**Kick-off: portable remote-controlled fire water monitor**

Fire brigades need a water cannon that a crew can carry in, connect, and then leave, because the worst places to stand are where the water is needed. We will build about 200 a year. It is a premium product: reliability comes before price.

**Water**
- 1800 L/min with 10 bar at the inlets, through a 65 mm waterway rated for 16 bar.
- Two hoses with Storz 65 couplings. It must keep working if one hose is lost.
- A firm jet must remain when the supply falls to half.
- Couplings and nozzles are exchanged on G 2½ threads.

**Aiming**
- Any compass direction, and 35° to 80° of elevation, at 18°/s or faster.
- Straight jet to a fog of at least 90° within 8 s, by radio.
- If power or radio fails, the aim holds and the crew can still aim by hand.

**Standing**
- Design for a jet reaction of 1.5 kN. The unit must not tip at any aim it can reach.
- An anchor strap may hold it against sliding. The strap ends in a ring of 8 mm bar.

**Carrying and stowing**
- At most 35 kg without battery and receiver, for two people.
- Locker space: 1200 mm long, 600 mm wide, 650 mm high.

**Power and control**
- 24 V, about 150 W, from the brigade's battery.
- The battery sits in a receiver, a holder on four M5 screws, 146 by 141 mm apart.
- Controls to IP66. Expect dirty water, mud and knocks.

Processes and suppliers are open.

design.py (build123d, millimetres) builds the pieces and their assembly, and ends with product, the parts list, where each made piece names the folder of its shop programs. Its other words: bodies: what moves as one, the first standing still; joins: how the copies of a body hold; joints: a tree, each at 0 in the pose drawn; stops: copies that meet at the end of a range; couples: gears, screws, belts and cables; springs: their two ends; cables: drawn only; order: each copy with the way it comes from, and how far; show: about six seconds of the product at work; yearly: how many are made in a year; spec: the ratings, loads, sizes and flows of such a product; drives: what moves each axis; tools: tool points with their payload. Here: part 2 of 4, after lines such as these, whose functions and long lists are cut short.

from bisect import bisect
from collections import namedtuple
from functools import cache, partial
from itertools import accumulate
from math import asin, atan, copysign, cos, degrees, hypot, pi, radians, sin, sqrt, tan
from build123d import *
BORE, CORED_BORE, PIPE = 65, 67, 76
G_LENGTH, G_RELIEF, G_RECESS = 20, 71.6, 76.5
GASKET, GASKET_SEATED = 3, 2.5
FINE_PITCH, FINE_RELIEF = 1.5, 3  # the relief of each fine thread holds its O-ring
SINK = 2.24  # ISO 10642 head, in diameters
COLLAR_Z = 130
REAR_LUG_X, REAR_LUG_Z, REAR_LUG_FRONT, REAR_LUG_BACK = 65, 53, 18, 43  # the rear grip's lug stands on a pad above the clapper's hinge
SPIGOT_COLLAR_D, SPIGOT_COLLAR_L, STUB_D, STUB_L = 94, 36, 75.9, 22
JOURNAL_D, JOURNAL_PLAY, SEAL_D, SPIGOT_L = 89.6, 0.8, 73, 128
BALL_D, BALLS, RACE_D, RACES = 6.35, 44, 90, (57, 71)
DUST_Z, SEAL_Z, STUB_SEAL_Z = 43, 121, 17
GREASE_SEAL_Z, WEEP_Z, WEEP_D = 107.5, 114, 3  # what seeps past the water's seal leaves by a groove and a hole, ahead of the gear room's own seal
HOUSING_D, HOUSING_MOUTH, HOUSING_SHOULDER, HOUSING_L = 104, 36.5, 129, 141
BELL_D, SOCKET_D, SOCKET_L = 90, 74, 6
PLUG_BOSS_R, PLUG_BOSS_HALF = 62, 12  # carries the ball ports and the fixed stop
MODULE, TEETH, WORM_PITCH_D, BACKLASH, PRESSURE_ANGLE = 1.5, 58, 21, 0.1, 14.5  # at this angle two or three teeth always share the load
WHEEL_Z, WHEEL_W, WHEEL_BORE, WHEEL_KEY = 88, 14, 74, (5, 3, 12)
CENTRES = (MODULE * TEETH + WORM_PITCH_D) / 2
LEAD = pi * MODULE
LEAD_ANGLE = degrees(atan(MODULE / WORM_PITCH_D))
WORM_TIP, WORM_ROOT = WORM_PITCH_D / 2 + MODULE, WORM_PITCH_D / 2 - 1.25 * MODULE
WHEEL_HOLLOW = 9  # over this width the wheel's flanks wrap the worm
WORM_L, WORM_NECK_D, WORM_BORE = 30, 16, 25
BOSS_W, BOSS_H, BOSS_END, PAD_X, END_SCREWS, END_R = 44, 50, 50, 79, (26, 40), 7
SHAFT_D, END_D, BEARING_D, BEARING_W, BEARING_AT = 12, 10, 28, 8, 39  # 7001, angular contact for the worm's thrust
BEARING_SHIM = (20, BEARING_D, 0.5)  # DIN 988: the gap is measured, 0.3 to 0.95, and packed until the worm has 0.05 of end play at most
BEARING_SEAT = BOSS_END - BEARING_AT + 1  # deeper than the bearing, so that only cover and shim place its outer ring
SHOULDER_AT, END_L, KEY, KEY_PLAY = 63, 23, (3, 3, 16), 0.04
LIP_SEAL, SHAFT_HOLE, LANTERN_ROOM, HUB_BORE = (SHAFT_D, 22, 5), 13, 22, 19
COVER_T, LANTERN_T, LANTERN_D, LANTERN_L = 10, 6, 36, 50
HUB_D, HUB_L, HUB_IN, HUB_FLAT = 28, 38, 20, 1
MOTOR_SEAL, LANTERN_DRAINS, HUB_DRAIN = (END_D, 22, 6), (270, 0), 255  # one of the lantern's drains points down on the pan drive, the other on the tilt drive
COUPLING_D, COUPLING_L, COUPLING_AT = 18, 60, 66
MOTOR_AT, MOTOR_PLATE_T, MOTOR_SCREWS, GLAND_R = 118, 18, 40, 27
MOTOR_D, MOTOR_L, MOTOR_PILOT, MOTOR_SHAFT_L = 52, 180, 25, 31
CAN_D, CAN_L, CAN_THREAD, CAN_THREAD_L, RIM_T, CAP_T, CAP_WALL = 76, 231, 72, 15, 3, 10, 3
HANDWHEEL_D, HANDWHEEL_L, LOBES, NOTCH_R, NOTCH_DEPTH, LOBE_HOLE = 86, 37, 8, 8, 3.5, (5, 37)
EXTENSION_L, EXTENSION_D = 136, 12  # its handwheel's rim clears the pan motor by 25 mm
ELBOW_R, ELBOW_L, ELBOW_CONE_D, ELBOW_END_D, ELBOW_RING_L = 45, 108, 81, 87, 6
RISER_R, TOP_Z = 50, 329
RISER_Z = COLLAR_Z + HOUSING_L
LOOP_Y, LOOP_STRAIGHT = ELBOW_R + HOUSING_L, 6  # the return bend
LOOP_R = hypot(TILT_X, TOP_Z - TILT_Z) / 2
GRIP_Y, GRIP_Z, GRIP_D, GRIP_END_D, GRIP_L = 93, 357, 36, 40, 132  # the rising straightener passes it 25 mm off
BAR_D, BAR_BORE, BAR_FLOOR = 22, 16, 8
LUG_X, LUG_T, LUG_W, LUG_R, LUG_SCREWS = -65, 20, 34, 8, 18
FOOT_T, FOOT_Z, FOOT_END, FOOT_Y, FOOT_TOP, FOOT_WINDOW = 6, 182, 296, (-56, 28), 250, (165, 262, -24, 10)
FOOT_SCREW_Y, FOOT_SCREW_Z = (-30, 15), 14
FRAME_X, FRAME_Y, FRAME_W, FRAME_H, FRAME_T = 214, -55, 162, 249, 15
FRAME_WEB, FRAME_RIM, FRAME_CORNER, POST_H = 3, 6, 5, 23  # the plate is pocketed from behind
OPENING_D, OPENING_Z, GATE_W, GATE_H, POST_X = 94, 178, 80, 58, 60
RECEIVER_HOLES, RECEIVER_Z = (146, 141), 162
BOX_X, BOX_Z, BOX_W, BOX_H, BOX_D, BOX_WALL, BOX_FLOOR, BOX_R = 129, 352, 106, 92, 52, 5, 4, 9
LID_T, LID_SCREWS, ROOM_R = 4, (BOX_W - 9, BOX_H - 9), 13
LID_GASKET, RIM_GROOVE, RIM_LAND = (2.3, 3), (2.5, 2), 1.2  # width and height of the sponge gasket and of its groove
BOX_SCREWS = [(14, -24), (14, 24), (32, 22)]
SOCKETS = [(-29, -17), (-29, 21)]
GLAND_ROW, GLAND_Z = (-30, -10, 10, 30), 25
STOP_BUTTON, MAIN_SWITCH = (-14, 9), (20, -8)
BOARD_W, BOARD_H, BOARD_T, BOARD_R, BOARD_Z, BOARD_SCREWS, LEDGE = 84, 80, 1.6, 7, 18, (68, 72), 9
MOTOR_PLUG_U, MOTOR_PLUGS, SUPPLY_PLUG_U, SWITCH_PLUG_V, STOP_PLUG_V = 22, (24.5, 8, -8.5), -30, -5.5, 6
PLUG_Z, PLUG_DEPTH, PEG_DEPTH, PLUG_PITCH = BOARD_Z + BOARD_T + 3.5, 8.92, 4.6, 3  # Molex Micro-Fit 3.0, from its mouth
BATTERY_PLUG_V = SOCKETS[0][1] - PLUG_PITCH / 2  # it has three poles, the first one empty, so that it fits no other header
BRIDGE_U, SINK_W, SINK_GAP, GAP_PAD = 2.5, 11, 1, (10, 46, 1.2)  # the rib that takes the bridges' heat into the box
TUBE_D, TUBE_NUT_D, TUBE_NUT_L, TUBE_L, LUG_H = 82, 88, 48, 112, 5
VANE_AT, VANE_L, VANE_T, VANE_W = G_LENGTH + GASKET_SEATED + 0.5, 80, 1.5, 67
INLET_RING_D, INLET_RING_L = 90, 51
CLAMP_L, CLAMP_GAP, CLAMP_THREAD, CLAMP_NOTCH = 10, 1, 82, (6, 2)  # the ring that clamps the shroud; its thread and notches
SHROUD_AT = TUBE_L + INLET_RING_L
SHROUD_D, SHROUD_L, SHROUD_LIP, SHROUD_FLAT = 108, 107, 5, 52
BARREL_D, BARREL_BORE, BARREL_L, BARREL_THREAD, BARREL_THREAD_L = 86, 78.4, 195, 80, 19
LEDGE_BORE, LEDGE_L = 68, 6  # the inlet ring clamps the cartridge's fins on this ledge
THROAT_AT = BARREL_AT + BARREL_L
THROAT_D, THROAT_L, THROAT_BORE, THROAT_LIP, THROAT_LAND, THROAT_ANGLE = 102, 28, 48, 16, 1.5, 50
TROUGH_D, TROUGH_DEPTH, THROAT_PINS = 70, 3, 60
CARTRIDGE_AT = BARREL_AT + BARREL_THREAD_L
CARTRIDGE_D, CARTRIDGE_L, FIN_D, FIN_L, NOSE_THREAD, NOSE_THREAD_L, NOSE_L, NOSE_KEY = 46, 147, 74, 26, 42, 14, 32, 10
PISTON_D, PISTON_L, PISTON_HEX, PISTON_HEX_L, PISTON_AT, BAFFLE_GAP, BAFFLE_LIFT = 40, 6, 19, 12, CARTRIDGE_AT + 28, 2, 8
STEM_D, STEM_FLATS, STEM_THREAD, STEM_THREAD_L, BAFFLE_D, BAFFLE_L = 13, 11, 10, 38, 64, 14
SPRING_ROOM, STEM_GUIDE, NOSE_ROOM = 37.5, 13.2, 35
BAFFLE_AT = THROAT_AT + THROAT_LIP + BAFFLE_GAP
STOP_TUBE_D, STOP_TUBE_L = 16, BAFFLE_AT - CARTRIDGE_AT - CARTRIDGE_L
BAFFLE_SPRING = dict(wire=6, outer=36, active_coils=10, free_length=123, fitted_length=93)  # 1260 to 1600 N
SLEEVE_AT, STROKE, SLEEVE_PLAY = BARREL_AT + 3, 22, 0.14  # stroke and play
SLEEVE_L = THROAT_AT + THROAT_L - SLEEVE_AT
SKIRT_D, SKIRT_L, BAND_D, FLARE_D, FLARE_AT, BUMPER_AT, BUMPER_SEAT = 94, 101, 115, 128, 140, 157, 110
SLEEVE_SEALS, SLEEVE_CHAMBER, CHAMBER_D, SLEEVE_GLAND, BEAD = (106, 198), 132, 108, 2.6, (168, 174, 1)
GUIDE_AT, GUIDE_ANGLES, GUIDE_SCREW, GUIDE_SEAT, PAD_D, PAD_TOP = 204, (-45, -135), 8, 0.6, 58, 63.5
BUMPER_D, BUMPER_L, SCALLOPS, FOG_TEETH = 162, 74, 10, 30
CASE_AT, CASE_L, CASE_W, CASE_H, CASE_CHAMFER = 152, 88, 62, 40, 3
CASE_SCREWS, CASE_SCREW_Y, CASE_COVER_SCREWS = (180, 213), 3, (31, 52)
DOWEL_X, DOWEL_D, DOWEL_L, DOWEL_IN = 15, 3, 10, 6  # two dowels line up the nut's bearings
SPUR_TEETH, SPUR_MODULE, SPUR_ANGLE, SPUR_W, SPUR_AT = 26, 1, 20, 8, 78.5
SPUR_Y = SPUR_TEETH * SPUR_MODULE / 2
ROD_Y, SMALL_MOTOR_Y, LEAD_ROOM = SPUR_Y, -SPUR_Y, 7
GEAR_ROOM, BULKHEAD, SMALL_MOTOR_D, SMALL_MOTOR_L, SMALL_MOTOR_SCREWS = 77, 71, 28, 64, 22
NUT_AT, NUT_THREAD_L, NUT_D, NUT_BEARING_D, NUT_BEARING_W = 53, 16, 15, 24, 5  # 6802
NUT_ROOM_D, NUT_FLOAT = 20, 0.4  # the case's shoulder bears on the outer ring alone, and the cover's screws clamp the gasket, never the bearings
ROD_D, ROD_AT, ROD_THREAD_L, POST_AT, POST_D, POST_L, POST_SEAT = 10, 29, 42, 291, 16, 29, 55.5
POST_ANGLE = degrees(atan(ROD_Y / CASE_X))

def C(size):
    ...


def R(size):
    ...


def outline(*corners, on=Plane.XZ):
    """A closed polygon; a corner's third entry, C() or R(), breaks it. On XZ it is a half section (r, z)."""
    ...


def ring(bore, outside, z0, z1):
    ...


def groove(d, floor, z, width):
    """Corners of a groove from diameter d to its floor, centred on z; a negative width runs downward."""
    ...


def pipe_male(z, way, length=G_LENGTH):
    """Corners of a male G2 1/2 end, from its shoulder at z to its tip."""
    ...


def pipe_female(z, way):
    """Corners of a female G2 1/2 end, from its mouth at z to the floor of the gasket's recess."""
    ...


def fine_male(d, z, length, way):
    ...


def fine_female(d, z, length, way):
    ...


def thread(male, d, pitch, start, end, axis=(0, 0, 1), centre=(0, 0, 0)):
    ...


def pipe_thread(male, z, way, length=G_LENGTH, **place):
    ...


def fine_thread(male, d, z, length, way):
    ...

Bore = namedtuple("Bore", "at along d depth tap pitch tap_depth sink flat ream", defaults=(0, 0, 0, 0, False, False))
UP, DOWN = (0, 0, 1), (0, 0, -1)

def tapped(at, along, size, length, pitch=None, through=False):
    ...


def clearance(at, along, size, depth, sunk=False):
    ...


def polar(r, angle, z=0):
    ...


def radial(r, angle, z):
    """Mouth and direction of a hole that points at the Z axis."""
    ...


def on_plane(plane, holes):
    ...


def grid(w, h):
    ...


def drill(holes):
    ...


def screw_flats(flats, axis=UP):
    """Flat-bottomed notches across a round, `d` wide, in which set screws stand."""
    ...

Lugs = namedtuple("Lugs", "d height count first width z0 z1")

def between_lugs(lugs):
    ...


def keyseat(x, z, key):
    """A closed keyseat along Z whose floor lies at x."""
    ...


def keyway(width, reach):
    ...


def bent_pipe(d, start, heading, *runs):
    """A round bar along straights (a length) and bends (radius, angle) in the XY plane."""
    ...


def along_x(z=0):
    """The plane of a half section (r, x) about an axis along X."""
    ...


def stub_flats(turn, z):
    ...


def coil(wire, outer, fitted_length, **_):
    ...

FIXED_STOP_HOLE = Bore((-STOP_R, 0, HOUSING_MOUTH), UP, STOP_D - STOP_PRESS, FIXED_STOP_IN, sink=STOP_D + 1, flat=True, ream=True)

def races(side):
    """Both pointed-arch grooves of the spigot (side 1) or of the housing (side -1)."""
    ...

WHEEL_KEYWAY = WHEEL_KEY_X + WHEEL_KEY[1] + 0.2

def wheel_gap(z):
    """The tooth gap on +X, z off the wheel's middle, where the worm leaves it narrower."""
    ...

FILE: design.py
def make_worm_wheel():
    # Its flanks are hollow, to the worm's own shape, and touch it along lines 9 mm long: 370 MPa on two teeth at the rated torque
    rest = (WHEEL_W - WHEEL_HOLLOW) / 2 + 0.2
    twist = degrees(rest * tan(radians(LEAD_ANGLE)) / (MODULE * TEETH / 2))
    with BuildPart() as gap:
        loft([wheel_gap(WHEEL_HOLLOW * k / 4) for k in range(-2, 3)])
        for side in (-1, 1):
            edge = wheel_gap(side * WHEEL_HOLLOW / 2)
            loft([edge, edge.moved(Location((0, 0, side * rest), side * twist))])
    with BuildPart() as wheel:
        Cylinder(MODULE * (TEETH + 2) / 2, WHEEL_W)
        with PolarLocations(0, TEETH):
            add(gap.part, mode=Mode.SUBTRACT)
        revolve(outline((0, -WHEEL_W), (WHEEL_BORE / 2 + WHEEL_W / 2 + 0.5, -WHEEL_W), (WHEEL_BORE / 2, 0.5 - WHEEL_W / 2), (WHEEL_BORE / 2, WHEEL_W), (0, WHEEL_W)), mode=Mode.SUBTRACT)
        extrude(keyway(WHEEL_KEY[0] + KEY_PLAY, WHEEL_KEYWAY), WHEEL_W, both=True, mode=Mode.SUBTRACT)
    return wheel.part


WORM_ENDS = [Plane((CENTRES, side * BOSS_END, WHEEL_Z), x_dir=(-1, 0, 0), z_dir=(0, side, 0)) for side in (1, -1)]
HOUSING_END_HOLES = [tapped((u, v, 0), DOWN, 4, 9.2) for u, v in grid(*END_SCREWS)]
HOUSING_PAD_HOLES = [tapped((PAD_X, y, WHEEL_Z + side * FOOT_SCREW_Z), (-1, 0, 0), 6, 11.5) for y in FOOT_SCREW_Y for side in (-1, 1)]
NIPPLE_AT = (CENTRES + 6, 0, WHEEL_Z + BOSS_H / 2 + 1)
RELIEF_HOLE = tapped(*radial(HOUSING_D / 2, 180, WHEEL_Z + 2), 6, 8, through=True)  # like the weep hole, it lies lowest in the tilt swivel
WEEP_HOLE = Bore(*radial(HOUSING_D / 2, 180, WEEP_Z), WEEP_D, (HOUSING_D - SEAL_D) / 2)
HOUSING_JIG_HOLES = [*(tapped(*radial(PLUG_BOSS_R, 180, z), 8, PLUG_BOSS_R - RACE_D / 2, through=True) for z in RACES),
                     tapped(NIPPLE_AT, DOWN, 8, BOSS_H / 2 - 5, 1, through=True), RELIEF_HOLE, WEEP_HOLE]


def bell(z):
    """Corners of the weld socket that ends at z, from outside to the bore."""
    return [(BELL_D / 2, z, C(1)), (SOCKET_D / 2 + 0.1, z), (SOCKET_D / 2 + 0.1, z - SOCKET_L), (BORE / 2, z - SOCKET_L)]


def worm_boss(stock=0):
    low, high = WHEEL_Z - BOSS_H / 2 - 1, WHEEL_Z + BOSS_H / 2 + 1
    with BuildPart() as boss:
        extrude(outline((CENTRES - BOSS_W / 2 - 1, low, R(6)), (PAD_X + 2.5, low, R(6)), (PAD_X + 2.5, high, R(6)), (CENTRES - BOSS_W / 2 - 1, high, R(6))), BOSS_END + stock, both=True, taper=1.1)
    return boss.part


@cache
def housing_body():
    r = HOUSING_D / 2
    with BuildPart() as body:
        revolve(outline((0, HOUSING_MOUTH - 10), (r, HOUSING_MOUTH - 10), (r, HOUSING_SHOULDER, R(4)), (BELL_D / 2, HOUSING_SHOULDER + 3, R(3)), (BELL_D / 2, HOUSING_L), (0, HOUSING_L)).rotate(Axis.Z, 90))
        add(worm_boss())
        fillet(body.edges(Select.NEW), 2.5)
        extrude(outline((-PLUG_BOSS_R, HOUSING_MOUTH - 5), (5 - r, HOUSING_MOUTH - 5), (5 - r, RACES[1] + 12), (-PLUG_BOSS_R, RACES[1] + 9, R(5))), PLUG_BOSS_HALF, both=True, taper=2)
        split(bisect_by=Plane.XY.offset(HOUSING_MOUTH))
    return body.part


SEAL_LAND, SEAL_GROOVE, SEAL_STEP = SEAL_D + 0.1, SEAL_D + 4.6, GREASE_SEAL_Z - 5.5


def housing_bore(stock=0):
    """`stock` is left on the seals' land and grooves until the housing is welded."""
    journal, land = (JOURNAL_D + JOURNAL_PLAY) / 2, SEAL_LAND / 2 - stock
    return outline((0, HOUSING_MOUTH), (journal + 1, HOUSING_MOUTH), (journal, HOUSING_MOUTH + 2), (journal, SEAL_STEP), (land, SEAL_STEP, C(1 + stock)),
                   *groove(2 * land, SEAL_GROOVE - 2 * stock, GREASE_SEAL_Z, 4), *groove(2 * land, SEAL_GROOVE - 1, WEEP_Z, WEEP_D + 0.5), *groove(2 * land, SEAL_GROOVE - 2 * stock, SEAL_Z, 4),
                   (land, SPIGOT_L + 0.5), (BORE / 2, SPIGOT_L + 0.5), *bell(HOUSING_L)[:0:-1], (0, HOUSING_L))


def make_swivel_housing():
    with BuildPart() as housing:
        add(housing_body())
        split(bisect_by=Plane.YZ.offset(PAD_X), keep=Keep.BOTTOM)
        revolve(housing_bore(), mode=Mode.SUBTRACT)
        revolve(races(-1), mode=Mode.SUBTRACT)
        for end in WORM_ENDS:
            with Locations(end):
                Hole(WORM_BORE / 2, BOSS_END + 1)
                Hole(BEARING_D / 2, BEARING_SEAT)
                Cone(BEARING_D / 2 - 0.5, BEARING_D / 2 + 1.5, 2, mode=Mode.SUBTRACT)
            drill(on_plane(end, HOUSING_END_HOLES))
        drill([*HOUSING_PAD_HOLES, *HOUSING_JIG_HOLES, FIXED_STOP_HOLE])
    return housing.part


# Worm drives

WORM_END, END_FIT, JOURNAL_FIT = SHOULDER_AT + END_L, END_D - 0.03, SHAFT_D + 0.01
WORM_ROOT_W = LEAD / 2 - 2.5 * MODULE * tan(radians(PRESSURE_ANGLE))
KEY_X, KEY_AT = END_D / 2 - 1.8, END_L / 2 + 0.5
KEYWAY_X = KEY_X + KEY[1] + 0.2
WORM_HOLES = [tapped((0, 0, side * WORM_END), (0, 0, -side), 4, 10.2) for side in (1, -1)]


def worm_blank(stock=0):
    end, journal = END_FIT / 2 + stock, JOURNAL_FIT / 2 + stock
    half = [(end, WORM_END, C(0.5 + stock)), (end, SHOULDER_AT), (journal, SHOULDER_AT, C(0.4 + stock)), (journal, BEARING_AT),
            (WORM_NECK_D / 2, BEARING_AT, C(0.4)), (WORM_NECK_D / 2, WORM_L / 2 + 1.5), (WORM_TIP, WORM_L / 2 - 2)]
    with BuildPart() as blank:
        revolve(outline((0, WORM_END), *half, *[(r, -z, *rest) for r, z, *rest in half[::-1]], (0, -WORM_END)))
        drill(WORM_HOLES)
    return blank.part


def make_worm():
    # Single start, right hand, with a crest on +X at the middle. Thread and journals are hardened to 50 HRC, and the flanks polished
    flank = (WORM_TIP + 0.3 - WORM_ROOT) * tan(radians(PRESSURE_ANGLE))
    gap = outline((WORM_ROOT, -WORM_ROOT_W / 2), (WORM_TIP + 0.3, -WORM_ROOT_W / 2 - flank), (WORM_TIP + 0.3, WORM_ROOT_W / 2 + flank), (WORM_ROOT, WORM_ROOT_W / 2))
    turn = Solid.sweep(gap.face(), Wire([Edge.make_helix(LEAD, LEAD, WORM_PITCH_D / 2)]), is_frenet=True)
    with BuildPart() as worm:
        add(worm_blank(), rotation=(0, 0, 90))
        for k in range(-5, 4):
            add(turn.moved(Pos(0, 0, (k + 0.5) * LEAD)), mode=Mode.SUBTRACT, clean=False)
        for side in (1, -1):
            extrude(keyseat(KEY_X, side * (SHOULDER_AT + KEY_AT), KEY), 3, mode=Mode.SUBTRACT, clean=False)
    return worm.part


def end_plate():
    with BuildSketch() as sketch:
        RectangleRounded(BOSS_W, BOSS_H, END_R)
    return sketch.sketch


def end_holes(thickness):
    return [clearance((u, v, thickness), DOWN, 4, thickness) for u, v in grid(*END_SCREWS)]


END_PILOT = BOSS_END - BEARING_AT - BEARING_W
LANTERN_PILOT = END_PILOT - BEARING_SHIM[2]
END_CORNER = hypot(BOSS_W / 2 - END_R, BOSS_H / 2 - END_R) + END_R + 0.5
SEAL_AT = 1 - END_PILOT


def seal_seat(pilot):
    """Corners of the lip seal's seat and of the pilot that holds a bearing's outer ring."""
    return [(SHAFT_HOLE / 2, SEAL_AT + LIP_SEAL[2]), (LIP_SEAL[1] / 2, SEAL_AT + LIP_SEAL[2]), (LIP_SEAL[1] / 2, -pilot, C(0.5)),
            (BEARING_D / 2 - 0.03, -pilot, C(0.4)), (BEARING_D / 2 - 0.03, 0), (END_CORNER, 0)]


def make_worm_cover():
    with BuildPart() as cover:
        revolve(outline(*seal_seat(END_PILOT), (END_CORNER, COVER_T), (SHAFT_HOLE / 2, COVER_T)))
        extrude(end_plate(), COVER_T + 1, both=True, mode=Mode.INTERSECT)
        drill(end_holes(COVER_T))
    return cover.part


HUB_SCREW_ANGLES = (60, 180, 300)
LANTERN_HOLES = [tapped(*radial(LANTERN_D / 2, a, LANTERN_L - HUB_IN / 2), 4, 5, through=True) for a in HUB_SCREW_ANGLES]
LANTERN_DRAIN_HOLES = [Bore(*radial(LANTERN_D / 2, a, LANTERN_L - HUB_IN - WEEP_D), WEEP_D, (LANTERN_D - LANTERN_ROOM) / 2 + 1) for a in LANTERN_DRAINS]


def make_lantern():
    # Its room is drained, between the worm's seal and the motor's
    r = HUB_D / 2
    with BuildPart() as lantern:
        revolve(outline(*seal_seat(LANTERN_PILOT), (END_CORNER, LANTERN_T), (LANTERN_D / 2, LANTERN_T, R(1)), (LANTERN_D / 2, LANTERN_L, C(1)), (r, LANTERN_L, C(0.8)),
                        (r, LANTERN_L - HUB_IN), (LANTERN_ROOM / 2, LANTERN_L - HUB_IN), (LANTERN_ROOM / 2, COVER_T), (SHAFT_HOLE / 2, COVER_T)))
        extrude(end_plate(), LANTERN_L + 1, both=True, mode=Mode.INTERSECT)
        drill(end_holes(LANTERN_T) + LANTERN_HOLES + LANTERN_DRAIN_HOLES)
    return lantern.part


MOTOR_SCREW_ANGLES, MOTOR_SCREW_SEAT = (45, 135, 225, 315), 6
MOTOR_PLATE_HOLES = [*(Bore(polar(MOTOR_SCREWS / 2, a), UP, 10.5, MOTOR_SCREW_SEAT, flat=True) for a in MOTOR_SCREW_ANGLES),
                     *(clearance(polar(MOTOR_SCREWS / 2, a), UP, 5, MOTOR_PLATE_T) for a in MOTOR_SCREW_ANGLES),
                     tapped((-GLAND_R, 0, 0), UP, 12, 10, FINE_PITCH)._replace(flat=True)]
MOTOR_LEAD_HOLE = Bore((-GLAND_R - 2.5, 0, MOTOR_PLATE_T), DOWN, 6, 6)
HUB_DRAIN_HOLE = Bore(*radial(HUB_D / 2, HUB_DRAIN, -2 * WEEP_D), WEEP_D, (HUB_D - HUB_BORE) / 2 + 1)
MOTOR_SEAL_AT = MOTOR_PLATE_T - 2 - MOTOR_SEAL[2]
HUB_FLATS = [Bore(*radial(HUB_D / 2, a, HUB_IN / 2 - HUB_L), 4.2, HUB_FLAT) for a in HUB_SCREW_ANGLES]
MOTOR_PLATE_THREAD = fine_thread(True, CAN_THREAD, RIM_T, CAN_THREAD_L, 1)


def make_motor_plate():
    # The seal is slid on the motor's shaft, and the motor's pilot presses it home
    hub, bore, seat = HUB_D / 2 - 0.02, HUB_BORE / 2, MOTOR_SEAL[1] / 2
    with BuildPart() as plate:
        revolve(outline((bore, -HUB_L), (hub, -HUB_L, C(0.8)), (hub, 0, R(0.5)), (CAN_D / 2, 0, C(0.8)), (CAN_D / 2, RIM_T), *fine_male(CAN_THREAD, RIM_T, CAN_THREAD_L, 1),
                        (MOTOR_PILOT / 2 + 0.03, MOTOR_PLATE_T, C(0.5)), (MOTOR_PILOT / 2 + 0.03, MOTOR_PLATE_T - 3), (seat, MOTOR_PLATE_T - 3, C(0.5)), (seat, MOTOR_SEAL_AT), (bore, MOTOR_SEAL_AT)))
        drill(MOTOR_PLATE_HOLES + [MOTOR_LEAD_HOLE, HUB_DRAIN_HOLE])
        screw_flats(HUB_FLATS)
    return plate.part


COUPLING_HOLES = [tapped(*radial(COUPLING_D / 2, 90, z), 4, 5, through=True) for z in (10, COUPLING_L - 10)]


def make_coupling():
    with BuildPart() as coupling:
        revolve(outline((END_D / 2, 0, C(0.5)), (COUPLING_D / 2, 0, C(0.5)), (COUPLING_D / 2, COUPLING_L, C(0.5)), (END_D / 2, COUPLING_L, C(0.5))))
        extrude(keyway(KEY[0] + KEY_PLAY, KEYWAY_X), COUPLING_L, dir=UP, mode=Mode.SUBTRACT)
        drill(COUPLING_HOLES)
    return coupling.part


CAN_THREADS = [fine_thread(False, CAN_THREAD, 0, CAN_THREAD_L, 1), fine_thread(False, CAN_THREAD, CAN_L, CAN_THREAD_L, -1)]


def make_motor_can():
    near, far = fine_female(CAN_THREAD, 0, CAN_THREAD_L, 1), fine_female(CAN_THREAD, CAN_L, CAN_THREAD_L, -1)
    with BuildPart() as can:
        revolve(outline((CAN_D / 2, 0), (CAN_D / 2, CAN_L), *far[:-1], *near[-2::-1]))
    return can.part


CAP_THREAD = fine_thread(True, CAN_THREAD, 0, CAN_THREAD_L, -1)


def make_can_cap():
    with BuildPart() as cap:
        revolve(outline((0, CAP_T), (CAN_D / 2, CAP_T, R(6)), (CAN_D / 2, 0), *fine_male(CAN_THREAD, 0, CAN_THREAD_L, -1), (32, -CAN_THREAD_L), (32, CAP_T - CAP_WALL, R(3)), (0, CAP_T - CAP_WALL)))
    return cap.part


NOTCH_CENTRE = HANDWHEEL_D / 2 - NOTCH_DEPTH + NOTCH_R
DISH_Z = END_L + 0.3
HANDWHEEL_HOLE = Bore(polar(LOBE_HOLE[1], -90, HANDWHEEL_L), DOWN, LOBE_HOLE[0], HANDWHEEL_L - DISH_Z)


def handwheel_plan():
    with BuildSketch() as plan:
        Circle(HANDWHEEL_D / 2)
        with PolarLocations(NOTCH_CENTRE, LOBES, 180 / LOBES):
            Circle(NOTCH_R, mode=Mode.SUBTRACT)
        fillet(plan.vertices(), 12)
    return plan.sketch


def make_handwheel():
    rim = HANDWHEEL_D / 2 + 0.2
    with BuildPart() as wheel:
        revolve(outline((END_D / 2, 0, C(0.5)), (12, 0, C(1)), (12, 12, R(5)), (33, 27, R(3)), (rim, 27, R(3)), (rim, HANDWHEEL_L, R(4)), (32, HANDWHEEL_L, R(6)),
                        (11, DISH_Z, R(4)), (END_D / 2, DISH_Z)))
        extrude(handwheel_plan(), HANDWHEEL_L + 1, dir=UP, mode=Mode.INTERSECT)
        extrude(keyway(KEY[0] + KEY_PLAY, KEYWAY_X), HANDWHEEL_L, dir=UP, mode=Mode.SUBTRACT)
        drill([HANDWHEEL_HOLE])
    return wheel.part


EXTENSION_END_HOLE = tapped((0, 0, EXTENSION_L + END_L), DOWN, 4, 10.2)
EXTENSION_KEYS = (COUPLING_L - 18, EXTENSION_L + KEY_AT)


def extension_blank(stock=0):
    """Measured from the worm's shoulder; a coupling joins the two."""
    start, end, tip, r = END_L + 1, EXTENSION_L + END_L, END_FIT / 2 + stock, EXTENSION_D / 2
    with BuildPart() as blank:
        revolve(outline((0, start), (tip, start, C(0.5 + stock)), (tip, COUPLING_L), (r, COUPLING_L, C(0.2)), (r, EXTENSION_L, C(0.2)), (tip, EXTENSION_L), (tip, end, C(0.5 + stock)), (0, end)))
        drill([EXTENSION_END_HOLE])
    return blank.part


def make_extension():
    with BuildPart() as extension:
        add(extension_blank())
        for z in EXTENSION_KEYS:
            extrude(keyseat(KEY_X, z, KEY), 3, mode=Mode.SUBTRACT)
    return extension.part


# Upper body. The bends lie in their own XY plane, which is the parting of their moulds.

RISER_UP = TOP_Z - RISER_Z
RISER_LUG_HOLES = [tapped((GRIP_Y, RISER_UP + side * LUG_SCREWS / 2, LUG_X), UP, 6, 11.5) for side in (-1, 1)]


def riser_pipe(d, past=0):
    return bent_pipe(d, (0, -SOCKET_L - past, 0), (0, 1, 0), RISER_UP - RISER_R + SOCKET_L + past, (RISER_R, -90), LOOP_Y - RISER_R + past)


def riser_pad(stock=0):
    with BuildPart() as pad:
        with BuildSketch(Plane.XY.offset(LUG_X - stock)), Locations((GRIP_Y, RISER_UP)):
            RectangleRounded(LUG_W - 2 * LUG_R, LUG_SCREWS + 14, 7)
        extrude(amount=stock - LUG_X - 25, taper=-4)
    return pad.part


RISER_TOP = Plane((0, RISER_UP, 0), x_dir=(0, 1, 0), z_dir=DOWN)
RISER_AXIS = Axis(RISER_TOP.origin, (1, 0, 0))


def riser_bell(*end):
    return outline((CORED_BORE / 2 + 1, LOOP_Y - 26), (PIPE / 2 - 1, LOOP_Y - 26), (BELL_D / 2, LOOP_Y - 12, R(5)), *end, on=RISER_TOP)


def weld_stub(x):
    """What is cut away round a pipe's end at (x, 0) that enters a weld socket toward -Y."""
    with BuildPart() as part:
        revolve(outline((x + SOCKET_D / 2, 0), (x + PIPE, 0), (x + PIPE, -2 * SOCKET_L), (x + SOCKET_D / 2, -2 * SOCKET_L), on=Plane.XY), Axis((x, 0, 0), (0, 1, 0)))
    return part.part


def riser_body(stock=0):
    with BuildPart() as body:
        add(riser_pipe(PIPE))
        add(riser_pad(stock))
        fillet(body.edges(Select.NEW), 3)
        revolve(riser_bell((BELL_D / 2, LOOP_Y), (CORED_BORE / 2 + 1, LOOP_Y)), RISER_AXIS)
    return body.part


def make_riser():
    with BuildPart() as riser:
        add(riser_body())
        add(riser_pipe(CORED_BORE, 1), mode=Mode.SUBTRACT)
        add(weld_stub(0), mode=Mode.SUBTRACT)
        revolve(outline((0, LOOP_Y - SOCKET_L), (SOCKET_D / 2 + 0.1, LOOP_Y - SOCKET_L), (SOCKET_D / 2 + 0.1, LOOP_Y + 1), (0, LOOP_Y + 1), on=RISER_TOP), RISER_AXIS, mode=Mode.SUBTRACT)
        drill(RISER_LUG_HOLES)
    return riser.part


def loop_pipe(d, past=0):
    straight = SOCKET_L + LOOP_STRAIGHT + past
    return bent_pipe(d, (-LOOP_R, -SOCKET_L - past, 0), (0, 1, 0), straight, (LOOP_R, -180), straight)


def make_return_bend():
    with BuildPart() as bend:
        add(loop_pipe(PIPE))
        add(loop_pipe(CORED_BORE, 1), mode=Mode.SUBTRACT)
        for side in (-1, 1):
            add(weld_stub(side * LOOP_R), mode=Mode.SUBTRACT)
    return bend.part


ELBOW_STUB = Plane((0, ELBOW_R, 0), x_dir=UP, z_dir=(0, 1, 0))
ELBOW_FLATS = on_plane(ELBOW_STUB, stub_flats(0, 0))
ELBOW_THREAD = pipe_thread(True, ELBOW_L, 1, axis=(1, 0, 0))


def elbow_pipe(d, past=0):
    return bent_pipe(d, (0, ELBOW_R + STUB_L + past, 0), (0, -1, 0), STUB_L + past, (ELBOW_R, 90), ELBOW_L + G_LENGTH - ELBOW_R + past)


def elbow_cone(*end):
    """The outlet widens from the bend, and flares into a ring at its shoulder."""
    ring_at = ELBOW_L - ELBOW_RING_L
    return outline((0, ELBOW_R + 2), (PIPE / 2 - 0.5, ELBOW_R + 2), (ELBOW_CONE_D / 2, ring_at - 5, R(5)), (ELBOW_END_D / 2, ring_at, R(2)), *end, on=along_x())


def make_outlet_elbow():
    top = ELBOW_R + STUB_L
    with BuildPart() as elbow:
        add(elbow_pipe(PIPE + 1))
        split(bisect_by=Plane.YZ.offset(ELBOW_L - 5), keep=Keep.BOTTOM)
        revolve(elbow_cone((ELBOW_END_D / 2, ELBOW_L), *pipe_male(ELBOW_L, 1), (0, ELBOW_L + G_LENGTH)), Axis.X)
        revolve(outline((STUB_D / 2, ELBOW_R - 0.5), (PIPE / 2 + 10, ELBOW_R - 0.5), (PIPE / 2 + 10, top + 1), (STUB_D / 2 - 2, top + 1), (STUB_D / 2, top - 1), on=Plane.XY), Axis.Y, mode=Mode.SUBTRACT)
        add(elbow_pipe(BORE, 1), mode=Mode.SUBTRACT)
        screw_flats(ELBOW_FLATS, (0, 1, 0))
    return elbow.part


LUG_HOLES = [tapped((0, 0, 0), UP, 8, 14), *(clearance((0, TOP_Z - GRIP_Z + side * LUG_SCREWS / 2, 0), UP, 6, LUG_T, sunk=True) for side in (-1, 1))]
LUG_DIMPLE = Bore((0, 0, LUG_T), DOWN, LUG_HOLES[0].d, LUG_T / 2, sink=12)


def make_handle_lug():
    with BuildPart() as lug:
        with BuildSketch():
            Circle(LUG_W / 2)
            Rectangle(LUG_W, GRIP_Z - TOP_Z + LUG_SCREWS, align=(Align.CENTER, Align.MAX))
            fillet(vertices().group_by(Axis.Y)[0], LUG_R + 2)
        extrude(amount=LUG_T)
        fillet(lug.edges().group_by(Axis.Z)[-1], LUG_R)
        drill([*LUG_HOLES, LUG_DIMPLE])
    return lug.part


REAR_LUG_HOLES = [tapped((REAR_LUG_BACK, 0, LUG_T / 2), (-1, 0, 0), 8, 14), *(clearance((side * LUG_SCREWS / 2, 0, LUG_T), DOWN, 6, LUG_T, sunk=True) for side in (-1, 1))]


def make_rear_lug():
    # It reaches back over the inlet flanges, and stays below the turret's swing
    front, back, half = -REAR_LUG_FRONT, REAR_LUG_BACK, LUG_W / 2
    with BuildPart() as lug:
        extrude(outline((front, -half, R(5)), (back, -half, R(5)), (back, half, R(5)), (front, half, R(5)), on=Plane.XY), LUG_T, dir=UP)
        drill(REAR_LUG_HOLES)
    return lug.part


BAR_HOLE, BAR_L = clearance((0, 0, BAR_FLOOR), DOWN, 8, BAR_FLOOR), GRIP_L - 4


def make_handle_bar():
    with BuildPart() as bar:
        revolve(outline((0, 0), (BAR_D / 2, 0, C(0.5)), (BAR_D / 2, BAR_L, C(1)), (BAR_BORE / 2, BAR_L), (BAR_BORE / 2, BAR_FLOOR), (0, BAR_FLOOR)))
        drill([BAR_HOLE])
    return bar.part


# Bracket and drive box

FOOT_POSTS = [(FRAME_X + side * POST_X, FRAME_Y + FRAME_T / 2) for side in (-1, 1)]
FOOT_BEND_R = 8
FOOT_UPRIGHT_HOLES = [clearance((PAD_X + FOOT_T, hole.at[1], COLLAR_Z + hole.at[2]), hole.along, 6, FOOT_T) for hole in HOUSING_PAD_HOLES]


def make_bracket_foot():
    (y0, y1), (x0, x1, v0, v1), t = FOOT_Y, FOOT_WINDOW, FOOT_T
    with BuildPart() as foot:
        extrude(outline((PAD_X, FOOT_TOP), (PAD_X, FOOT_Z, R(FOOT_BEND_R + t)), (FOOT_END, FOOT_Z), (FOOT_END, FOOT_Z + t), (PAD_X + t, FOOT_Z + t, R(FOOT_BEND_R)), (PAD_X + t, FOOT_TOP),
                        on=Plane.XZ.offset(-y0)), y1 - y0, dir=(0, 1, 0))
        fillet(foot.edges().filter_by(Axis.Z).group_by(Axis.X)[-1] + foot.edges().filter_by(Axis.X).group_by(Axis.Z)[-1], 6)
        extrude(outline((x0, v0, R(6)), (x1, v0, R(6)), (x1, v1, R(6)), (x0, v1, R(6)), on=Plane.XY.offset(FOOT_Z)), t, dir=UP, mode=Mode.SUBTRACT)
        drill([clearance((x, y, FOOT_Z), UP, 6, t) for x, y in FOOT_POSTS] + FOOT_UPRIGHT_HOLES)
    return foot.part


FRAME_RECEIVER_HOLES = [tapped((u, RECEIVER_Z + v, 0), UP, 5, FRAME_T, through=True) for u, v in grid(*RECEIVER_HOLES)]
FRAME_BOX_HOLES = [tapped((BOX_X + u - FRAME_X, BOX_Z - v - FOOT_Z - FOOT_T, 0), UP, 5, 9.3) for u, v in BOX_SCREWS]
FRAME_FOOT_HOLES = [tapped((side * POST_X, 0, FRAME_T / 2), (0, 1, 0), 6, 17) for side in (-1, 1)]

def frame_pockets():
    w, gate = FRAME_W / 2 - FRAME_RIM, GATE_W / 2 + FRAME_RIM
    with BuildSketch() as pockets:
        add(outline((-w, POST_H), (-gate, POST_H), (-gate, GATE_H + FRAME_RIM, R(6)), (gate, GATE_H + FRAME_RIM, R(6)), (gate, POST_H), (w, POST_H), (w, FRAME_H - FRAME_RIM), (-w, FRAME_H - FRAME_RIM), on=Plane.XY))
        with Locations((0, OPENING_Z)):
            Circle(OPENING_D / 2 + FRAME_RIM, mode=Mode.SUBTRACT)
        with Locations([hole.at for hole in FRAME_RECEIVER_HOLES + FRAME_BOX_HOLES]):
            Circle(7, mode=Mode.SUBTRACT)
        offset(amount=-FRAME_CORNER)
        offset(amount=FRAME_CORNER)
    return pockets.sketch


def make_bracket_plate():
    w, gate = FRAME_W / 2, GATE_W / 2
    with BuildPart() as plate:
        extrude(outline((-w, 0), (-gate, 0), (-gate, GATE_H, R(5)), (gate, GATE_H, R(5)), (gate, 0), (w, 0), (w, FRAME_H, R(10)), (-w, FRAME_H, R(10)), on=Plane.XY), FRAME_T, dir=UP)
        with Locations((0, OPENING_Z, FRAME_T)):
            Hole(OPENING_D / 2)
        extrude(frame_pockets(), FRAME_T - FRAME_WEB, dir=UP, mode=Mode.SUBTRACT)
        drill(FRAME_RECEIVER_HOLES + FRAME_BOX_HOLES + FRAME_FOOT_HOLES)
    return plate.part


def box_plan(z=0, inset=0, ledge=0):
    with BuildSketch(Plane.XY.offset(z)) as plan:
        RectangleRounded(BOX_W - 2 * inset, BOX_H - 2 * (inset + ledge), BOX_R if ledge else ROOM_R + BOX_WALL - inset if inset else 4)
    return plan.sketch


def rim_band(z, width):
    """A band along the middle of the rim's groove, which runs inside the lid's screws."""
    middle = BOX_WALL - RIM_LAND - RIM_GROOVE[0] / 2
    return box_plan(z, middle - width / 2) - box_plan(z, middle + width / 2)


BOX_LID_HOLES = [tapped((u, v, BOX_D), DOWN, 3, 9) for u, v in grid(*LID_SCREWS)]
BOX_BOARD_HOLES = [tapped((u, v, BOARD_Z), DOWN, 3, 7.5) for u, v in grid(*BOARD_SCREWS)]
BOX_FLOOR_HOLES = [*(clearance((u, v, 0), UP, 5, BOX_FLOOR) for u, v in BOX_SCREWS), *(tapped((u, v, 0), UP, 16, BOX_FLOOR, FINE_PITCH, through=True) for u, v in SOCKETS)]
BOX_GLAND_HOLES = [tapped((BOX_W / 2, v, GLAND_Z), (-1, 0, 0), 12, BOX_WALL + 4, FINE_PITCH, through=True) for v in GLAND_ROW]


def box_wells():
    """The floor on either side of the rib."""
    with BuildSketch(Plane.XY.offset(BOX_FLOOR)) as wells:
        for side in (-1, 1):
            wall, rib = side * (BOX_W / 2 - BOX_WALL), BRIDGE_U + side * SINK_W / 2
            with Locations(((wall + rib) / 2, 0)):
                RectangleRounded(abs(wall - rib), BOX_H - 2 * (BOX_WALL + LEDGE), BOX_R)
    return wells.sketch


def make_drive_box():
    with BuildPart() as box:
        extrude(box_plan(), BOX_D)
        extrude(box_plan(BOARD_Z, BOX_WALL), BOX_D, mode=Mode.SUBTRACT)
        extrude(box_plan(BOARD_Z - SINK_GAP, BOX_WALL, LEDGE), BOX_D, mode=Mode.SUBTRACT)
        extrude(box_wells(), BOX_D, mode=Mode.SUBTRACT)
        extrude(rim_band(BOX_D - RIM_GROOVE[1], RIM_GROOVE[0]), RIM_GROOVE[1], mode=Mode.SUBTRACT)
        drill(BOX_LID_HOLES + BOX_BOARD_HOLES + BOX_FLOOR_HOLES + BOX_GLAND_HOLES)
    return box.part


def make_box_lid():
    with BuildPart() as lid:
        extrude(box_plan(), LID_T)
        drill([*(Bore((u, v, 0), UP, 3.6, LID_T) for u, v in grid(*LID_SCREWS)), Bore((*STOP_BUTTON, 0), UP, 16.2, LID_T), Bore((*MAIN_SWITCH, 0), UP, 12.2, LID_T)])
    return lid.part


def make_lid_gasket():
    # The lid seats on the rim and squeezes it by a third, with 0.25 N/mm, under which the lid bows by 0.02 mm
    with BuildPart() as gasket:
        extrude(rim_band(0, LID_GASKET[0]), LID_GASKET[1])
    return gasket.part


def make_drive_board():
    with BuildPart() as board:
        with BuildSketch():
            RectangleRounded(BOARD_W, BOARD_H, BOARD_R)
            with Locations(grid(*BOARD_SCREWS)):
                Circle(1.6, mode=Mode.SUBTRACT)
            with Locations(*((MOTOR_PLUG_U - PEG_DEPTH, v) for v in MOTOR_PLUGS), *((SUPPLY_PLUG_U + PEG_DEPTH, v) for v in (BATTERY_PLUG_V, SWITCH_PLUG_V, STOP_PLUG_V, SOCKETS[1][1]))):
                Circle(1.5, mode=Mode.SUBTRACT)
        extrude(amount=BOARD_T)
    return board.part


# Nozzle. Z is the jet, X its top.

TUBE_NUT_LUGS, TUBE_LUGS = Lugs(TUBE_NUT_D, LUG_H, 4, -72, 8, 0, 42), Lugs(TUBE_D, LUG_H, 3, 60, 8, 61, 104)
TUBE_THREADS = [pipe_thread(False, 0, 1), pipe_thread(True, TUBE_L, 1)]


def make_straightener():
    nut, r, end, seat = TUBE_NUT_D / 2, TUBE_D / 2, TUBE_L + G_LENGTH, VANE_W / 2 + 0.1
    with BuildPart() as tube:
        revolve(outline((nut + LUG_H, 0, C(2)), (nut + LUG_H, TUBE_NUT_LUGS.z1, C(1)), (nut, TUBE_NUT_LUGS.z1), (nut, TUBE_NUT_L), (r, TUBE_NUT_L + 6), (r, TUBE_LUGS.z0), (r + LUG_H, TUBE_LUGS.z0, C(1)),
                        (r + LUG_H, TUBE_LUGS.z1, C(1)), (r, TUBE_LUGS.z1), (r, TUBE_L), *pipe_male(TUBE_L, 1), (BORE / 2, end), (BORE / 2, VANE_AT + VANE_L + 0.2), (seat, VANE_AT + VANE_L + 0.2),
                        (seat, G_LENGTH + GASKET_SEATED), *pipe_female(0, 1)[::-1]))
        for lugs in (TUBE_NUT_LUGS, TUBE_LUGS):
            extrude(between_lugs(lugs), lugs.z1 - lugs.z0, dir=UP, mode=Mode.SUBTRACT)
    return tube.part


def make_vane():
    with BuildPart() as vane:
        with BuildSketch():
            Rectangle(VANE_W, VANE_L)
            Rectangle(VANE_T + 0.2, VANE_L, align=(Align.CENTER, Align.MIN), mode=Mode.SUBTRACT)
        extrude(amount=VANE_T / 2, both=True)
    return vane.part


RING_LUGS = Lugs(INLET_RING_D, LUG_H, 3, 0, 8, 0, INLET_RING_L - CLAMP_L - CLAMP_GAP)
CLAMP_SEAT = (CLAMP_THREAD, RING_LUGS.z1, CLAMP_L + CLAMP_GAP - 0.5, 1)
RING_THREADS = [pipe_thread(False, 0, 1), fine_thread(True, BARREL_THREAD, INLET_RING_L + SHROUD_LIP, BARREL_THREAD_L, 1), fine_thread(True, *CLAMP_SEAT)]


def make_inlet_ring():
    r, mouth, clamp = INLET_RING_D / 2, INLET_RING_L + SHROUD_LIP, fine_male(*CLAMP_SEAT)
    with BuildPart() as part:
        revolve(outline((r + LUG_H, 0, C(3)), (r + LUG_H, RING_LUGS.z1, C(1)), *clamp[:-1], (CLAMP_THREAD / 2, clamp[-1][1] - 1), (BARREL_THREAD / 2, clamp[-1][1]), (BARREL_THREAD / 2, mouth),
                        *fine_male(BARREL_THREAD, mouth, BARREL_THREAD_L, 1), (LEDGE_BORE / 2, mouth + BARREL_THREAD_L), (LEDGE_BORE / 2, INLET_RING_L - 10), (BORE / 2, G_LENGTH + 6),
                        (BORE / 2, G_LENGTH + GASKET_SEATED), *pipe_female(0, 1)[::-1]))
        extrude(between_lugs(RING_LUGS), RING_LUGS.z1, dir=UP, mode=Mode.SUBTRACT)
    return part.part


CLAMP_FEMALE, CLAMP_NOTCH_ANGLES = thread(False, CLAMP_THREAD, FINE_PITCH, 0, CLAMP_L), (0, 120, 240)
CLAMP_NOTCH_AT = INLET_RING_D / 2 - CLAMP_NOTCH[1] + CLAMP_NOTCH[0] / 2


def make_shroud_lock_ring():
    # With the nozzle screwed home, the shroud is turned on the barrel until the actuator lies on top; this ring then clamps its lip against the barrel's end
    with BuildPart() as part:
        revolve(outline((CLAMP_THREAD / 2, 0, C(0.5)), (INLET_RING_D / 2, 0, C(0.5)), (INLET_RING_D / 2, CLAMP_L, C(0.5)), (CLAMP_THREAD / 2, CLAMP_L, C(0.5))))
        with Locations([polar(CLAMP_NOTCH_AT, angle, CLAMP_L) for angle in CLAMP_NOTCH_ANGLES]):
            Hole(CLAMP_NOTCH[0] / 2, CLAMP_L / 2)
    return part.part


BARREL_THREADS = [fine_thread(False, BARREL_THREAD, 0, BARREL_THREAD_L, 1), fine_thread(False, BARREL_THREAD, BARREL_L, BARREL_THREAD_L, -1)]


def make_barrel():
    # Its two threads are tightened against each other, by the inlet ring's lugs and the throat's pin holes
    near, far = fine_female(BARREL_THREAD, 0, BARREL_THREAD_L, 1), fine_female(BARREL_THREAD, BARREL_L, BARREL_THREAD_L, -1)
    r, fins, shoulder = (BARREL_D - SLEEVE_PLAY) / 2, FIN_D / 2 + 0.04, BARREL_THREAD_L + FIN_L
    with BuildPart() as barrel:
        revolve(outline((r, 0, C(0.8)), (r, BARREL_L, C(0.8)), *far, (BARREL_BORE / 2, far[-1][1]), (BARREL_BORE / 2, shoulder + 3 * LEDGE_L),
                        (LEDGE_BORE / 2, shoulder + LEDGE_L), (LEDGE_BORE / 2, shoulder), (fins, shoulder), (fins, near[-1][1] + 1.2), *near[::-1]))
    return barrel.part


SHROUD_BORE, SHROUD_FLAT_L = SKIRT_D + 0.3, SHROUD_L - 12
CASE_SCREW_SEAT = SHROUD_BORE / 2 + 0.4
SHROUD_SPOT = Bore(*radial(SHROUD_D / 2, GUIDE_ANGLES[0], GUIDE_AT - SHROUD_AT), 15, GUIDE_SEAT, flat=True)
SHROUD_HOLES = [*(tapped(*radial(SHROUD_D / 2, a, GUIDE_AT - SHROUD_AT), GUIDE_SCREW, 8, through=True) for a in GUIDE_ANGLES),
                *(Bore((-SHROUD_D / 2, CASE_SCREW_Y, z - SHROUD_AT), (1, 0, 0), 12, 9) for z in CASE_SCREWS),
                *(clearance((CASE_SCREW_SEAT - 0.4, CASE_SCREW_Y, z - SHROUD_AT), (1, 0, 0), 5, 6)._replace(sink=SINK * 5 + 0.8) for z in CASE_SCREWS)]


def make_shroud():
    r = SHROUD_D / 2
    with BuildPart() as shroud:
        revolve(outline((BARREL_THREAD / 2 + 0.05, 0, C(0.5)), (r, 0, C(3)), (r, SHROUD_L - 10), (r + 2, SHROUD_L - 8), (r + 2, SHROUD_L, C(1)), (SHROUD_BORE / 2, SHROUD_L, C(0.8)),
                        (SHROUD_BORE / 2, SHROUD_LIP), (BARREL_THREAD / 2 + 0.05, SHROUD_LIP)))
        with Locations((SHROUD_FLAT, 0, 0)):
            Box(10, CASE_W, SHROUD_FLAT_L, align=(Align.MIN, Align.CENTER, Align.MIN), mode=Mode.SUBTRACT)
        drill([SHROUD_SPOT, *SHROUD_HOLES])
    return shroud.part


PAD_FOOT = 45
PAD_HOLE = clearance((0, 0, PAD_TOP), DOWN, GUIDE_SCREW, PAD_TOP - PAD_FOOT)


def pad_blank():
    with BuildPart() as blank:
        revolve(outline((0, PAD_FOOT), (PAD_D / 2, PAD_FOOT), (PAD_D / 2, 52, R(10)), (19, PAD_TOP, R(10)), (0, PAD_TOP)))
        drill([PAD_HOLE])
    return blank.part


def make_guide_pad():
    with BuildPart() as pad:
        add(pad_blank())
        Cylinder(SHROUD_D / 2, 2 * PAD_D, rotation=(0, 90, 0), mode=Mode.SUBTRACT)
    return pad.part


FINS = Lugs(CARTRIDGE_D, (FIN_D - CARTRIDGE_D) / 2, 3, 0, 6, 0, FIN_L)
SPRING_FLOOR = PISTON_AT + PISTON_L + BAFFLE_SPRING["fitted_length"] - CARTRIDGE_AT
CARTRIDGE_THREAD = fine_thread(False, NOSE_THREAD, 0, NOSE_THREAD_L, 1)


def make_cartridge():
    r, mouth, stop = CARTRIDGE_D / 2, fine_female(NOSE_THREAD, 0, NOSE_THREAD_L, 1), PISTON_AT + PISTON_L + BAFFLE_LIFT - CARTRIDGE_AT
    with BuildPart() as cartridge:
        revolve(outline((FIN_D / 2, 0), (FIN_D / 2, FIN_L), (r, FIN_L), (r, SPRING_FLOOR - 2, R(20)), (10, CARTRIDGE_L), (STEM_GUIDE / 2, CARTRIDGE_L), (STEM_GUIDE / 2, SPRING_FLOOR),
                        (SPRING_ROOM / 2, SPRING_FLOOR), (SPRING_ROOM / 2, stop), (PISTON_D / 2, stop), (PISTON_D / 2, mouth[-1][1] + 1), *mouth[::-1]))
        extrude(between_lugs(FINS), FIN_L, dir=UP, mode=Mode.SUBTRACT)
    return cartridge.part


NOSE_MALE = fine_thread(True, NOSE_THREAD, 0, NOSE_THREAD_L, 1)
NOSE_KEY_Z = 17 - NOSE_L


def nose_blank():
    with BuildPart() as blank:
        revolve(outline((NOSE_KEY / 2, -NOSE_L), (9, -NOSE_L, R(3)), (CARTRIDGE_D / 2, -8, R(10)), (CARTRIDGE_D / 2, 0), *fine_male(NOSE_THREAD, 0, NOSE_THREAD_L, 1),
                        (NOSE_ROOM / 2, NOSE_THREAD_L), (NOSE_ROOM / 2, 8), (NOSE_KEY / 2, NOSE_KEY_Z)))
    return blank.part


def make_cartridge_nose():
    # It takes a hexagon key. The cartridge drains through that hole, down a cone that falls even at the lowest elevation
    with BuildPart() as nose:
        add(nose_blank())
        extrude(hexagon(NOSE_KEY + 0.1, -NOSE_L), NOSE_L, mode=Mode.SUBTRACT)
    return nose.part


PISTON_HOLE = tapped((0, 0, PISTON_L), DOWN, STEM_THREAD, PISTON_L + PISTON_HEX_L, 1, through=True)
PISTON_DRAINS = [Bore(polar(PISTON_D / 2 - 1, a), UP, 5, PISTON_L) for a in (60, 180, 300)]


def make_piston():
    # It has no seal: it seats the spring, guides the stem and is the nut that draws the spring up
    r = PISTON_D / 2 - 0.05
    with BuildPart() as piston:
        revolve(outline((0, 0), (r, 0, C(0.5)), (r, PISTON_L, C(0.5)), (0, PISTON_L)))
        extrude(hexagon(PISTON_HEX, 0), -PISTON_HEX_L)
        drill([PISTON_HOLE, *PISTON_DRAINS])
    return piston.part


STEM_L, STEM_FLATS_L = BAFFLE_AT - PISTON_AT - PISTON_L, 8
STEM_FLATS_Z = STEM_L - 10
STEM_THREADS = [thread(True, STEM_THREAD, 1, -2, -STEM_THREAD_L), thread(True, STEM_THREAD, 1, STEM_L + 2, STEM_L + BAFFLE_L)]


def make_stem():
    # Its rear thread is long enough to take the piston while the spring is still slack
    r, m, relief = STEM_D / 2, STEM_THREAD / 2, STEM_THREAD / 2 - 0.7
    with BuildPart() as stem:
        revolve(outline((0, -STEM_THREAD_L), (m, -STEM_THREAD_L, C(0.7)), (m, -2), (relief, -2), (relief, 0), (r, 0, C(0.4)), (r, STEM_L), (relief, STEM_L), (relief, STEM_L + 2), (m, STEM_L + 2),
                        (m, STEM_L + BAFFLE_L, C(0.7)), (0, STEM_L + BAFFLE_L)))
        with Locations([(side * (STEM_FLATS + 5) / 2, 0, STEM_FLATS_Z) for side in (-1, 1)]):
            Box(5, STEM_D, STEM_FLATS_L, mode=Mode.SUBTRACT)
    return stem.part


BAFFLE_HOLE = tapped((0, 0, 0), UP, STEM_THREAD, BAFFLE_L, 1, through=True)
BAFFLE_SPANNER_HOLES = [Bore((side * 12, 0, BAFFLE_L), DOWN, 4, 5, flat=True) for side in (-1, 1)]


def make_baffle():
    with BuildPart() as baffle:
        revolve(outline((0, 0), (BAFFLE_D / 2, 0), (BAFFLE_D / 2, 5), (16, BAFFLE_L), (0, BAFFLE_L)))
        drill([BAFFLE_HOLE, *BAFFLE_SPANNER_HOLES])
    return baffle.part


def make_baffle_stop():
    # It sits on the stem behind the baffle, and meets the cartridge before the baffle can shut the throat
    bore, r = (STEM_D + 0.1) / 2, STOP_TUBE_D / 2
    with BuildPart() as stop:
        revolve(outline((bore, 0, C(0.3)), (r, 0, C(0.3)), (r, STOP_TUBE_L), (bore, STOP_TUBE_L)))
    return stop.part


def make_baffle_spring():
    return coil(**BAFFLE_SPRING)


THROAT_THREAD = fine_thread(True, BARREL_THREAD, 0, BARREL_THREAD_L, -1)
THROAT_SEAL_Z = SLEEVE_AT + SLEEVE_SEALS[1] - THROAT_AT
TROUGH_Z = THROAT_LIP - TROUGH_DEPTH
THROAT_PIN_HOLES = [Bore((side * THROAT_PINS / 2, 0, TROUGH_Z), DOWN, 5, 6, flat=True) for side in (-1, 1)]


def throat_blank():
    r, bore, rim = (THROAT_D - SLEEVE_PLAY) / 2, THROAT_BORE / 2, TROUGH_D / 2 + (THROAT_L - THROAT_LIP) * tan(radians(THROAT_ANGLE))
    with BuildPart() as blank:
        revolve(outline((36.5, -BARREL_THREAD_L), *fine_male(BARREL_THREAD, 0, BARREL_THREAD_L, -1)[::-1], (r, 0, C(1)), *groove(2 * r, THROAT_D - 2 * SLEEVE_GLAND, THROAT_SEAL_Z, 4), (r, THROAT_L, C(0.5)),
                        (rim, THROAT_L), (TROUGH_D / 2, THROAT_LIP), (bore, THROAT_LIP, C(0.5)), (bore, -4, R(12))))
    return blank.part


def make_throat():
    # The trough round the narrow land keeps the jet from sucking the baffle shut; the holes in it take a pin spanner
    with BuildPart() as throat:
        add(throat_blank())
        revolve(ring(THROAT_BORE + 2 * THROAT_LAND, TROUGH_D, TROUGH_Z, THROAT_LIP), mode=Mode.SUBTRACT)
        drill(THROAT_PIN_HOLES)
    return throat.part


SLOT_Z, SLOT_W = GUIDE_AT - SLEEVE_AT - STROKE / 2, GUIDE_SCREW + 0.1
SLEEVE_POST_SEAT = Bore(*radial(BAND_D / 2, POST_ANGLE, POST_AT - SLEEVE_AT), POST_D + 0.2, BAND_D / 2 - POST_SEAT, flat=True)
SLEEVE_POST_HOLE = tapped(*radial(POST_SEAT, POST_ANGLE, POST_AT - SLEEVE_AT), 6, POST_SEAT - BARREL_D / 2 + 0.5, through=True)
SLEEVE_VENTS = [Bore(*radial(BAND_D / 2, 180, SLEEVE_CHAMBER + 3), 3, 8), Bore(*radial(FLARE_D / 2, 0, BUMPER_AT - 7), 5, 11)]


def make_pattern_sleeve():
    band, flare, seat, (b0, b1, bead) = BAND_D / 2, FLARE_D / 2, BUMPER_SEAT / 2, BEAD
    with BuildPart() as sleeve:
        revolve(outline((BARREL_D / 2, 0, C(1)), (SKIRT_D / 2, 0, C(0.8)), (SKIRT_D / 2, SKIRT_L), (band - 3, SKIRT_L), (band - 3, SKIRT_L + 3), (band, SKIRT_L + 3, C(1)), (band, FLARE_AT), (flare, FLARE_AT, C(2)),
                        (flare, BUMPER_AT), (seat, BUMPER_AT), (seat, b0), (seat + bead, b0), (seat + bead, b1 - 3), (seat, b1), (seat, SLEEVE_L, C(1.5)), (THROAT_D / 2, SLEEVE_L, C(0.8)),
                        (THROAT_D / 2, BUMPER_AT - 1), (CHAMBER_D / 2, BUMPER_AT - 4), (CHAMBER_D / 2, SLEEVE_CHAMBER), (BARREL_D / 2, SLEEVE_CHAMBER, C(1)),
                        *groove(BARREL_D, BARREL_D - SLEEVE_PLAY + 2 * SLEEVE_GLAND, SLEEVE_SEALS[0], -4)))
        for angle in GUIDE_ANGLES:
            extrude(keyseat(BARREL_D / 2 - 2, SLOT_Z, (SLOT_W, 0, STROKE + SLOT_W)).rotate(Axis.Z, angle), 8, dir=polar(1, angle), mode=Mode.SUBTRACT)
        drill([SLEEVE_POST_SEAT, SLEEVE_POST_HOLE, *SLEEVE_VENTS])
    return sleeve.part


BUMPER_PARTING, BUMPER_FLOOR = 56, SLEEVE_L - BUMPER_AT


def make_bumper():
    # Its face falls away at 62 degrees to the jet, clear of the throat's cone: the wide fog leaves at 100 degrees, and only the teeth stand in it
    r, seat, (b0, b1, bead) = BUMPER_D / 2, BUMPER_SEAT / 2, BEAD
    lip, rim = (THROAT_D / 2 + 1, BUMPER_FLOOR + 1.5), (r - 11, BUMPER_L)
    with BuildPart() as bumper:
        with BuildSketch(Plane.XZ):
            with BuildLine():
                Spline((67, 0), (76, 21), (r, BUMPER_PARTING), tangents=((0.6, 1), (0.03, 1)))
                Spline((r, BUMPER_PARTING), (r - 2.5, 68), (r - 7, BUMPER_L), tangents=((-0.03, 1), (-1.1, 1)))
                Polyline((r - 7, BUMPER_L), rim, lip, (lip[0] + 0.1, BUMPER_FLOOR), (seat, BUMPER_FLOOR), (seat, b1 - BUMPER_AT), (seat + bead, b1 - 3 - BUMPER_AT), (seat + bead, b0 - BUMPER_AT), (seat, b0 - BUMPER_AT), (seat, 0), (67, 0))
            make_face()
        revolve()
        with BuildPart(mode=Mode.PRIVATE) as scallop:
            with Locations(Location((r + 22.5, 0, BUMPER_PARTING - 20.2), (0, 5, 0))):
                Sphere(30)
                Cylinder(30, 50, align=(Align.CENTER, Align.CENTER, Align.MAX))
        with PolarLocations(0, SCALLOPS, 1):
            add(scallop.part, mode=Mode.SUBTRACT)
        with BuildSketch(Plane.XY.offset(lip[1])), PolarLocations(62, FOG_TEETH):  # fog teeth
            SlotOverall(15, 4)
        extrude(amount=BUMPER_L - lip[1] - 2, taper=1.5)
    return bumper.part


# Pattern actuator. The motor and the rod lie side by side.

def case_plan(z=0):
    with BuildSketch(Plane.XY.offset(z)) as plan:
        Rectangle(CASE_H, CASE_W)
        chamfer(plan.vertices(), CASE_CHAMFER)
    return plan.sketch


def gear_room(z=0):
    with BuildSketch(Plane.XY.offset(z)) as plan:
        with GridLocations(0, 2 * SPUR_Y, 1, 2):
            Circle(SPUR_Y + SPUR_MODULE + 1.3)
        fillet([v for v in plan.vertices() if abs(v.Y) < 1], 3)
    return plan.sketch


def case_cover_holes(z, along, depth):
    return [clearance((u, v, z), along, 3, depth, sunk=True) for u, v in grid(*CASE_COVER_SCREWS)]


SMALL_MOTOR_HOLES = [(side * SMALL_MOTOR_SCREWS / 2, SMALL_MOTOR_Y) for side in (-1, 1)]
CASE_REAR_HOLES = [Bore((0, SMALL_MOTOR_Y, 0), UP, SMALL_MOTOR_D + 1, BULKHEAD, flat=True), Bore((0, ROD_Y, 0), UP, NUT_ROOM_D, GEAR_ROOM),
                   *(tapped((u, v, 0), UP, 3, 8) for u, v in grid(*CASE_COVER_SCREWS))]
CASE_BEARING_SEAT = Bore((0, ROD_Y, GEAR_ROOM), DOWN, NUT_BEARING_D + 0.02, NUT_BEARING_W, sink=NUT_BEARING_D + 1, flat=True, ream=True)
CASE_DOWEL_HOLES = [Bore((side * DOWEL_X, 0, CASE_L), DOWN, DOWEL_D - 0.02, DOWEL_IN + 1, sink=DOWEL_D + 0.6, ream=True) for side in (-1, 1)]
CASE_FRONT_HOLES = [Bore((0, SMALL_MOTOR_Y, GEAR_ROOM), DOWN, 14, GEAR_ROOM - BULKHEAD, ream=True), *(clearance((u, v, GEAR_ROOM), DOWN, 3, GEAR_ROOM - BULKHEAD, sunk=True) for u, v in SMALL_MOTOR_HOLES),
                    *(tapped((u, v, CASE_L), DOWN, 3, 8.5) for u, v in grid(*CASE_COVER_SCREWS))]
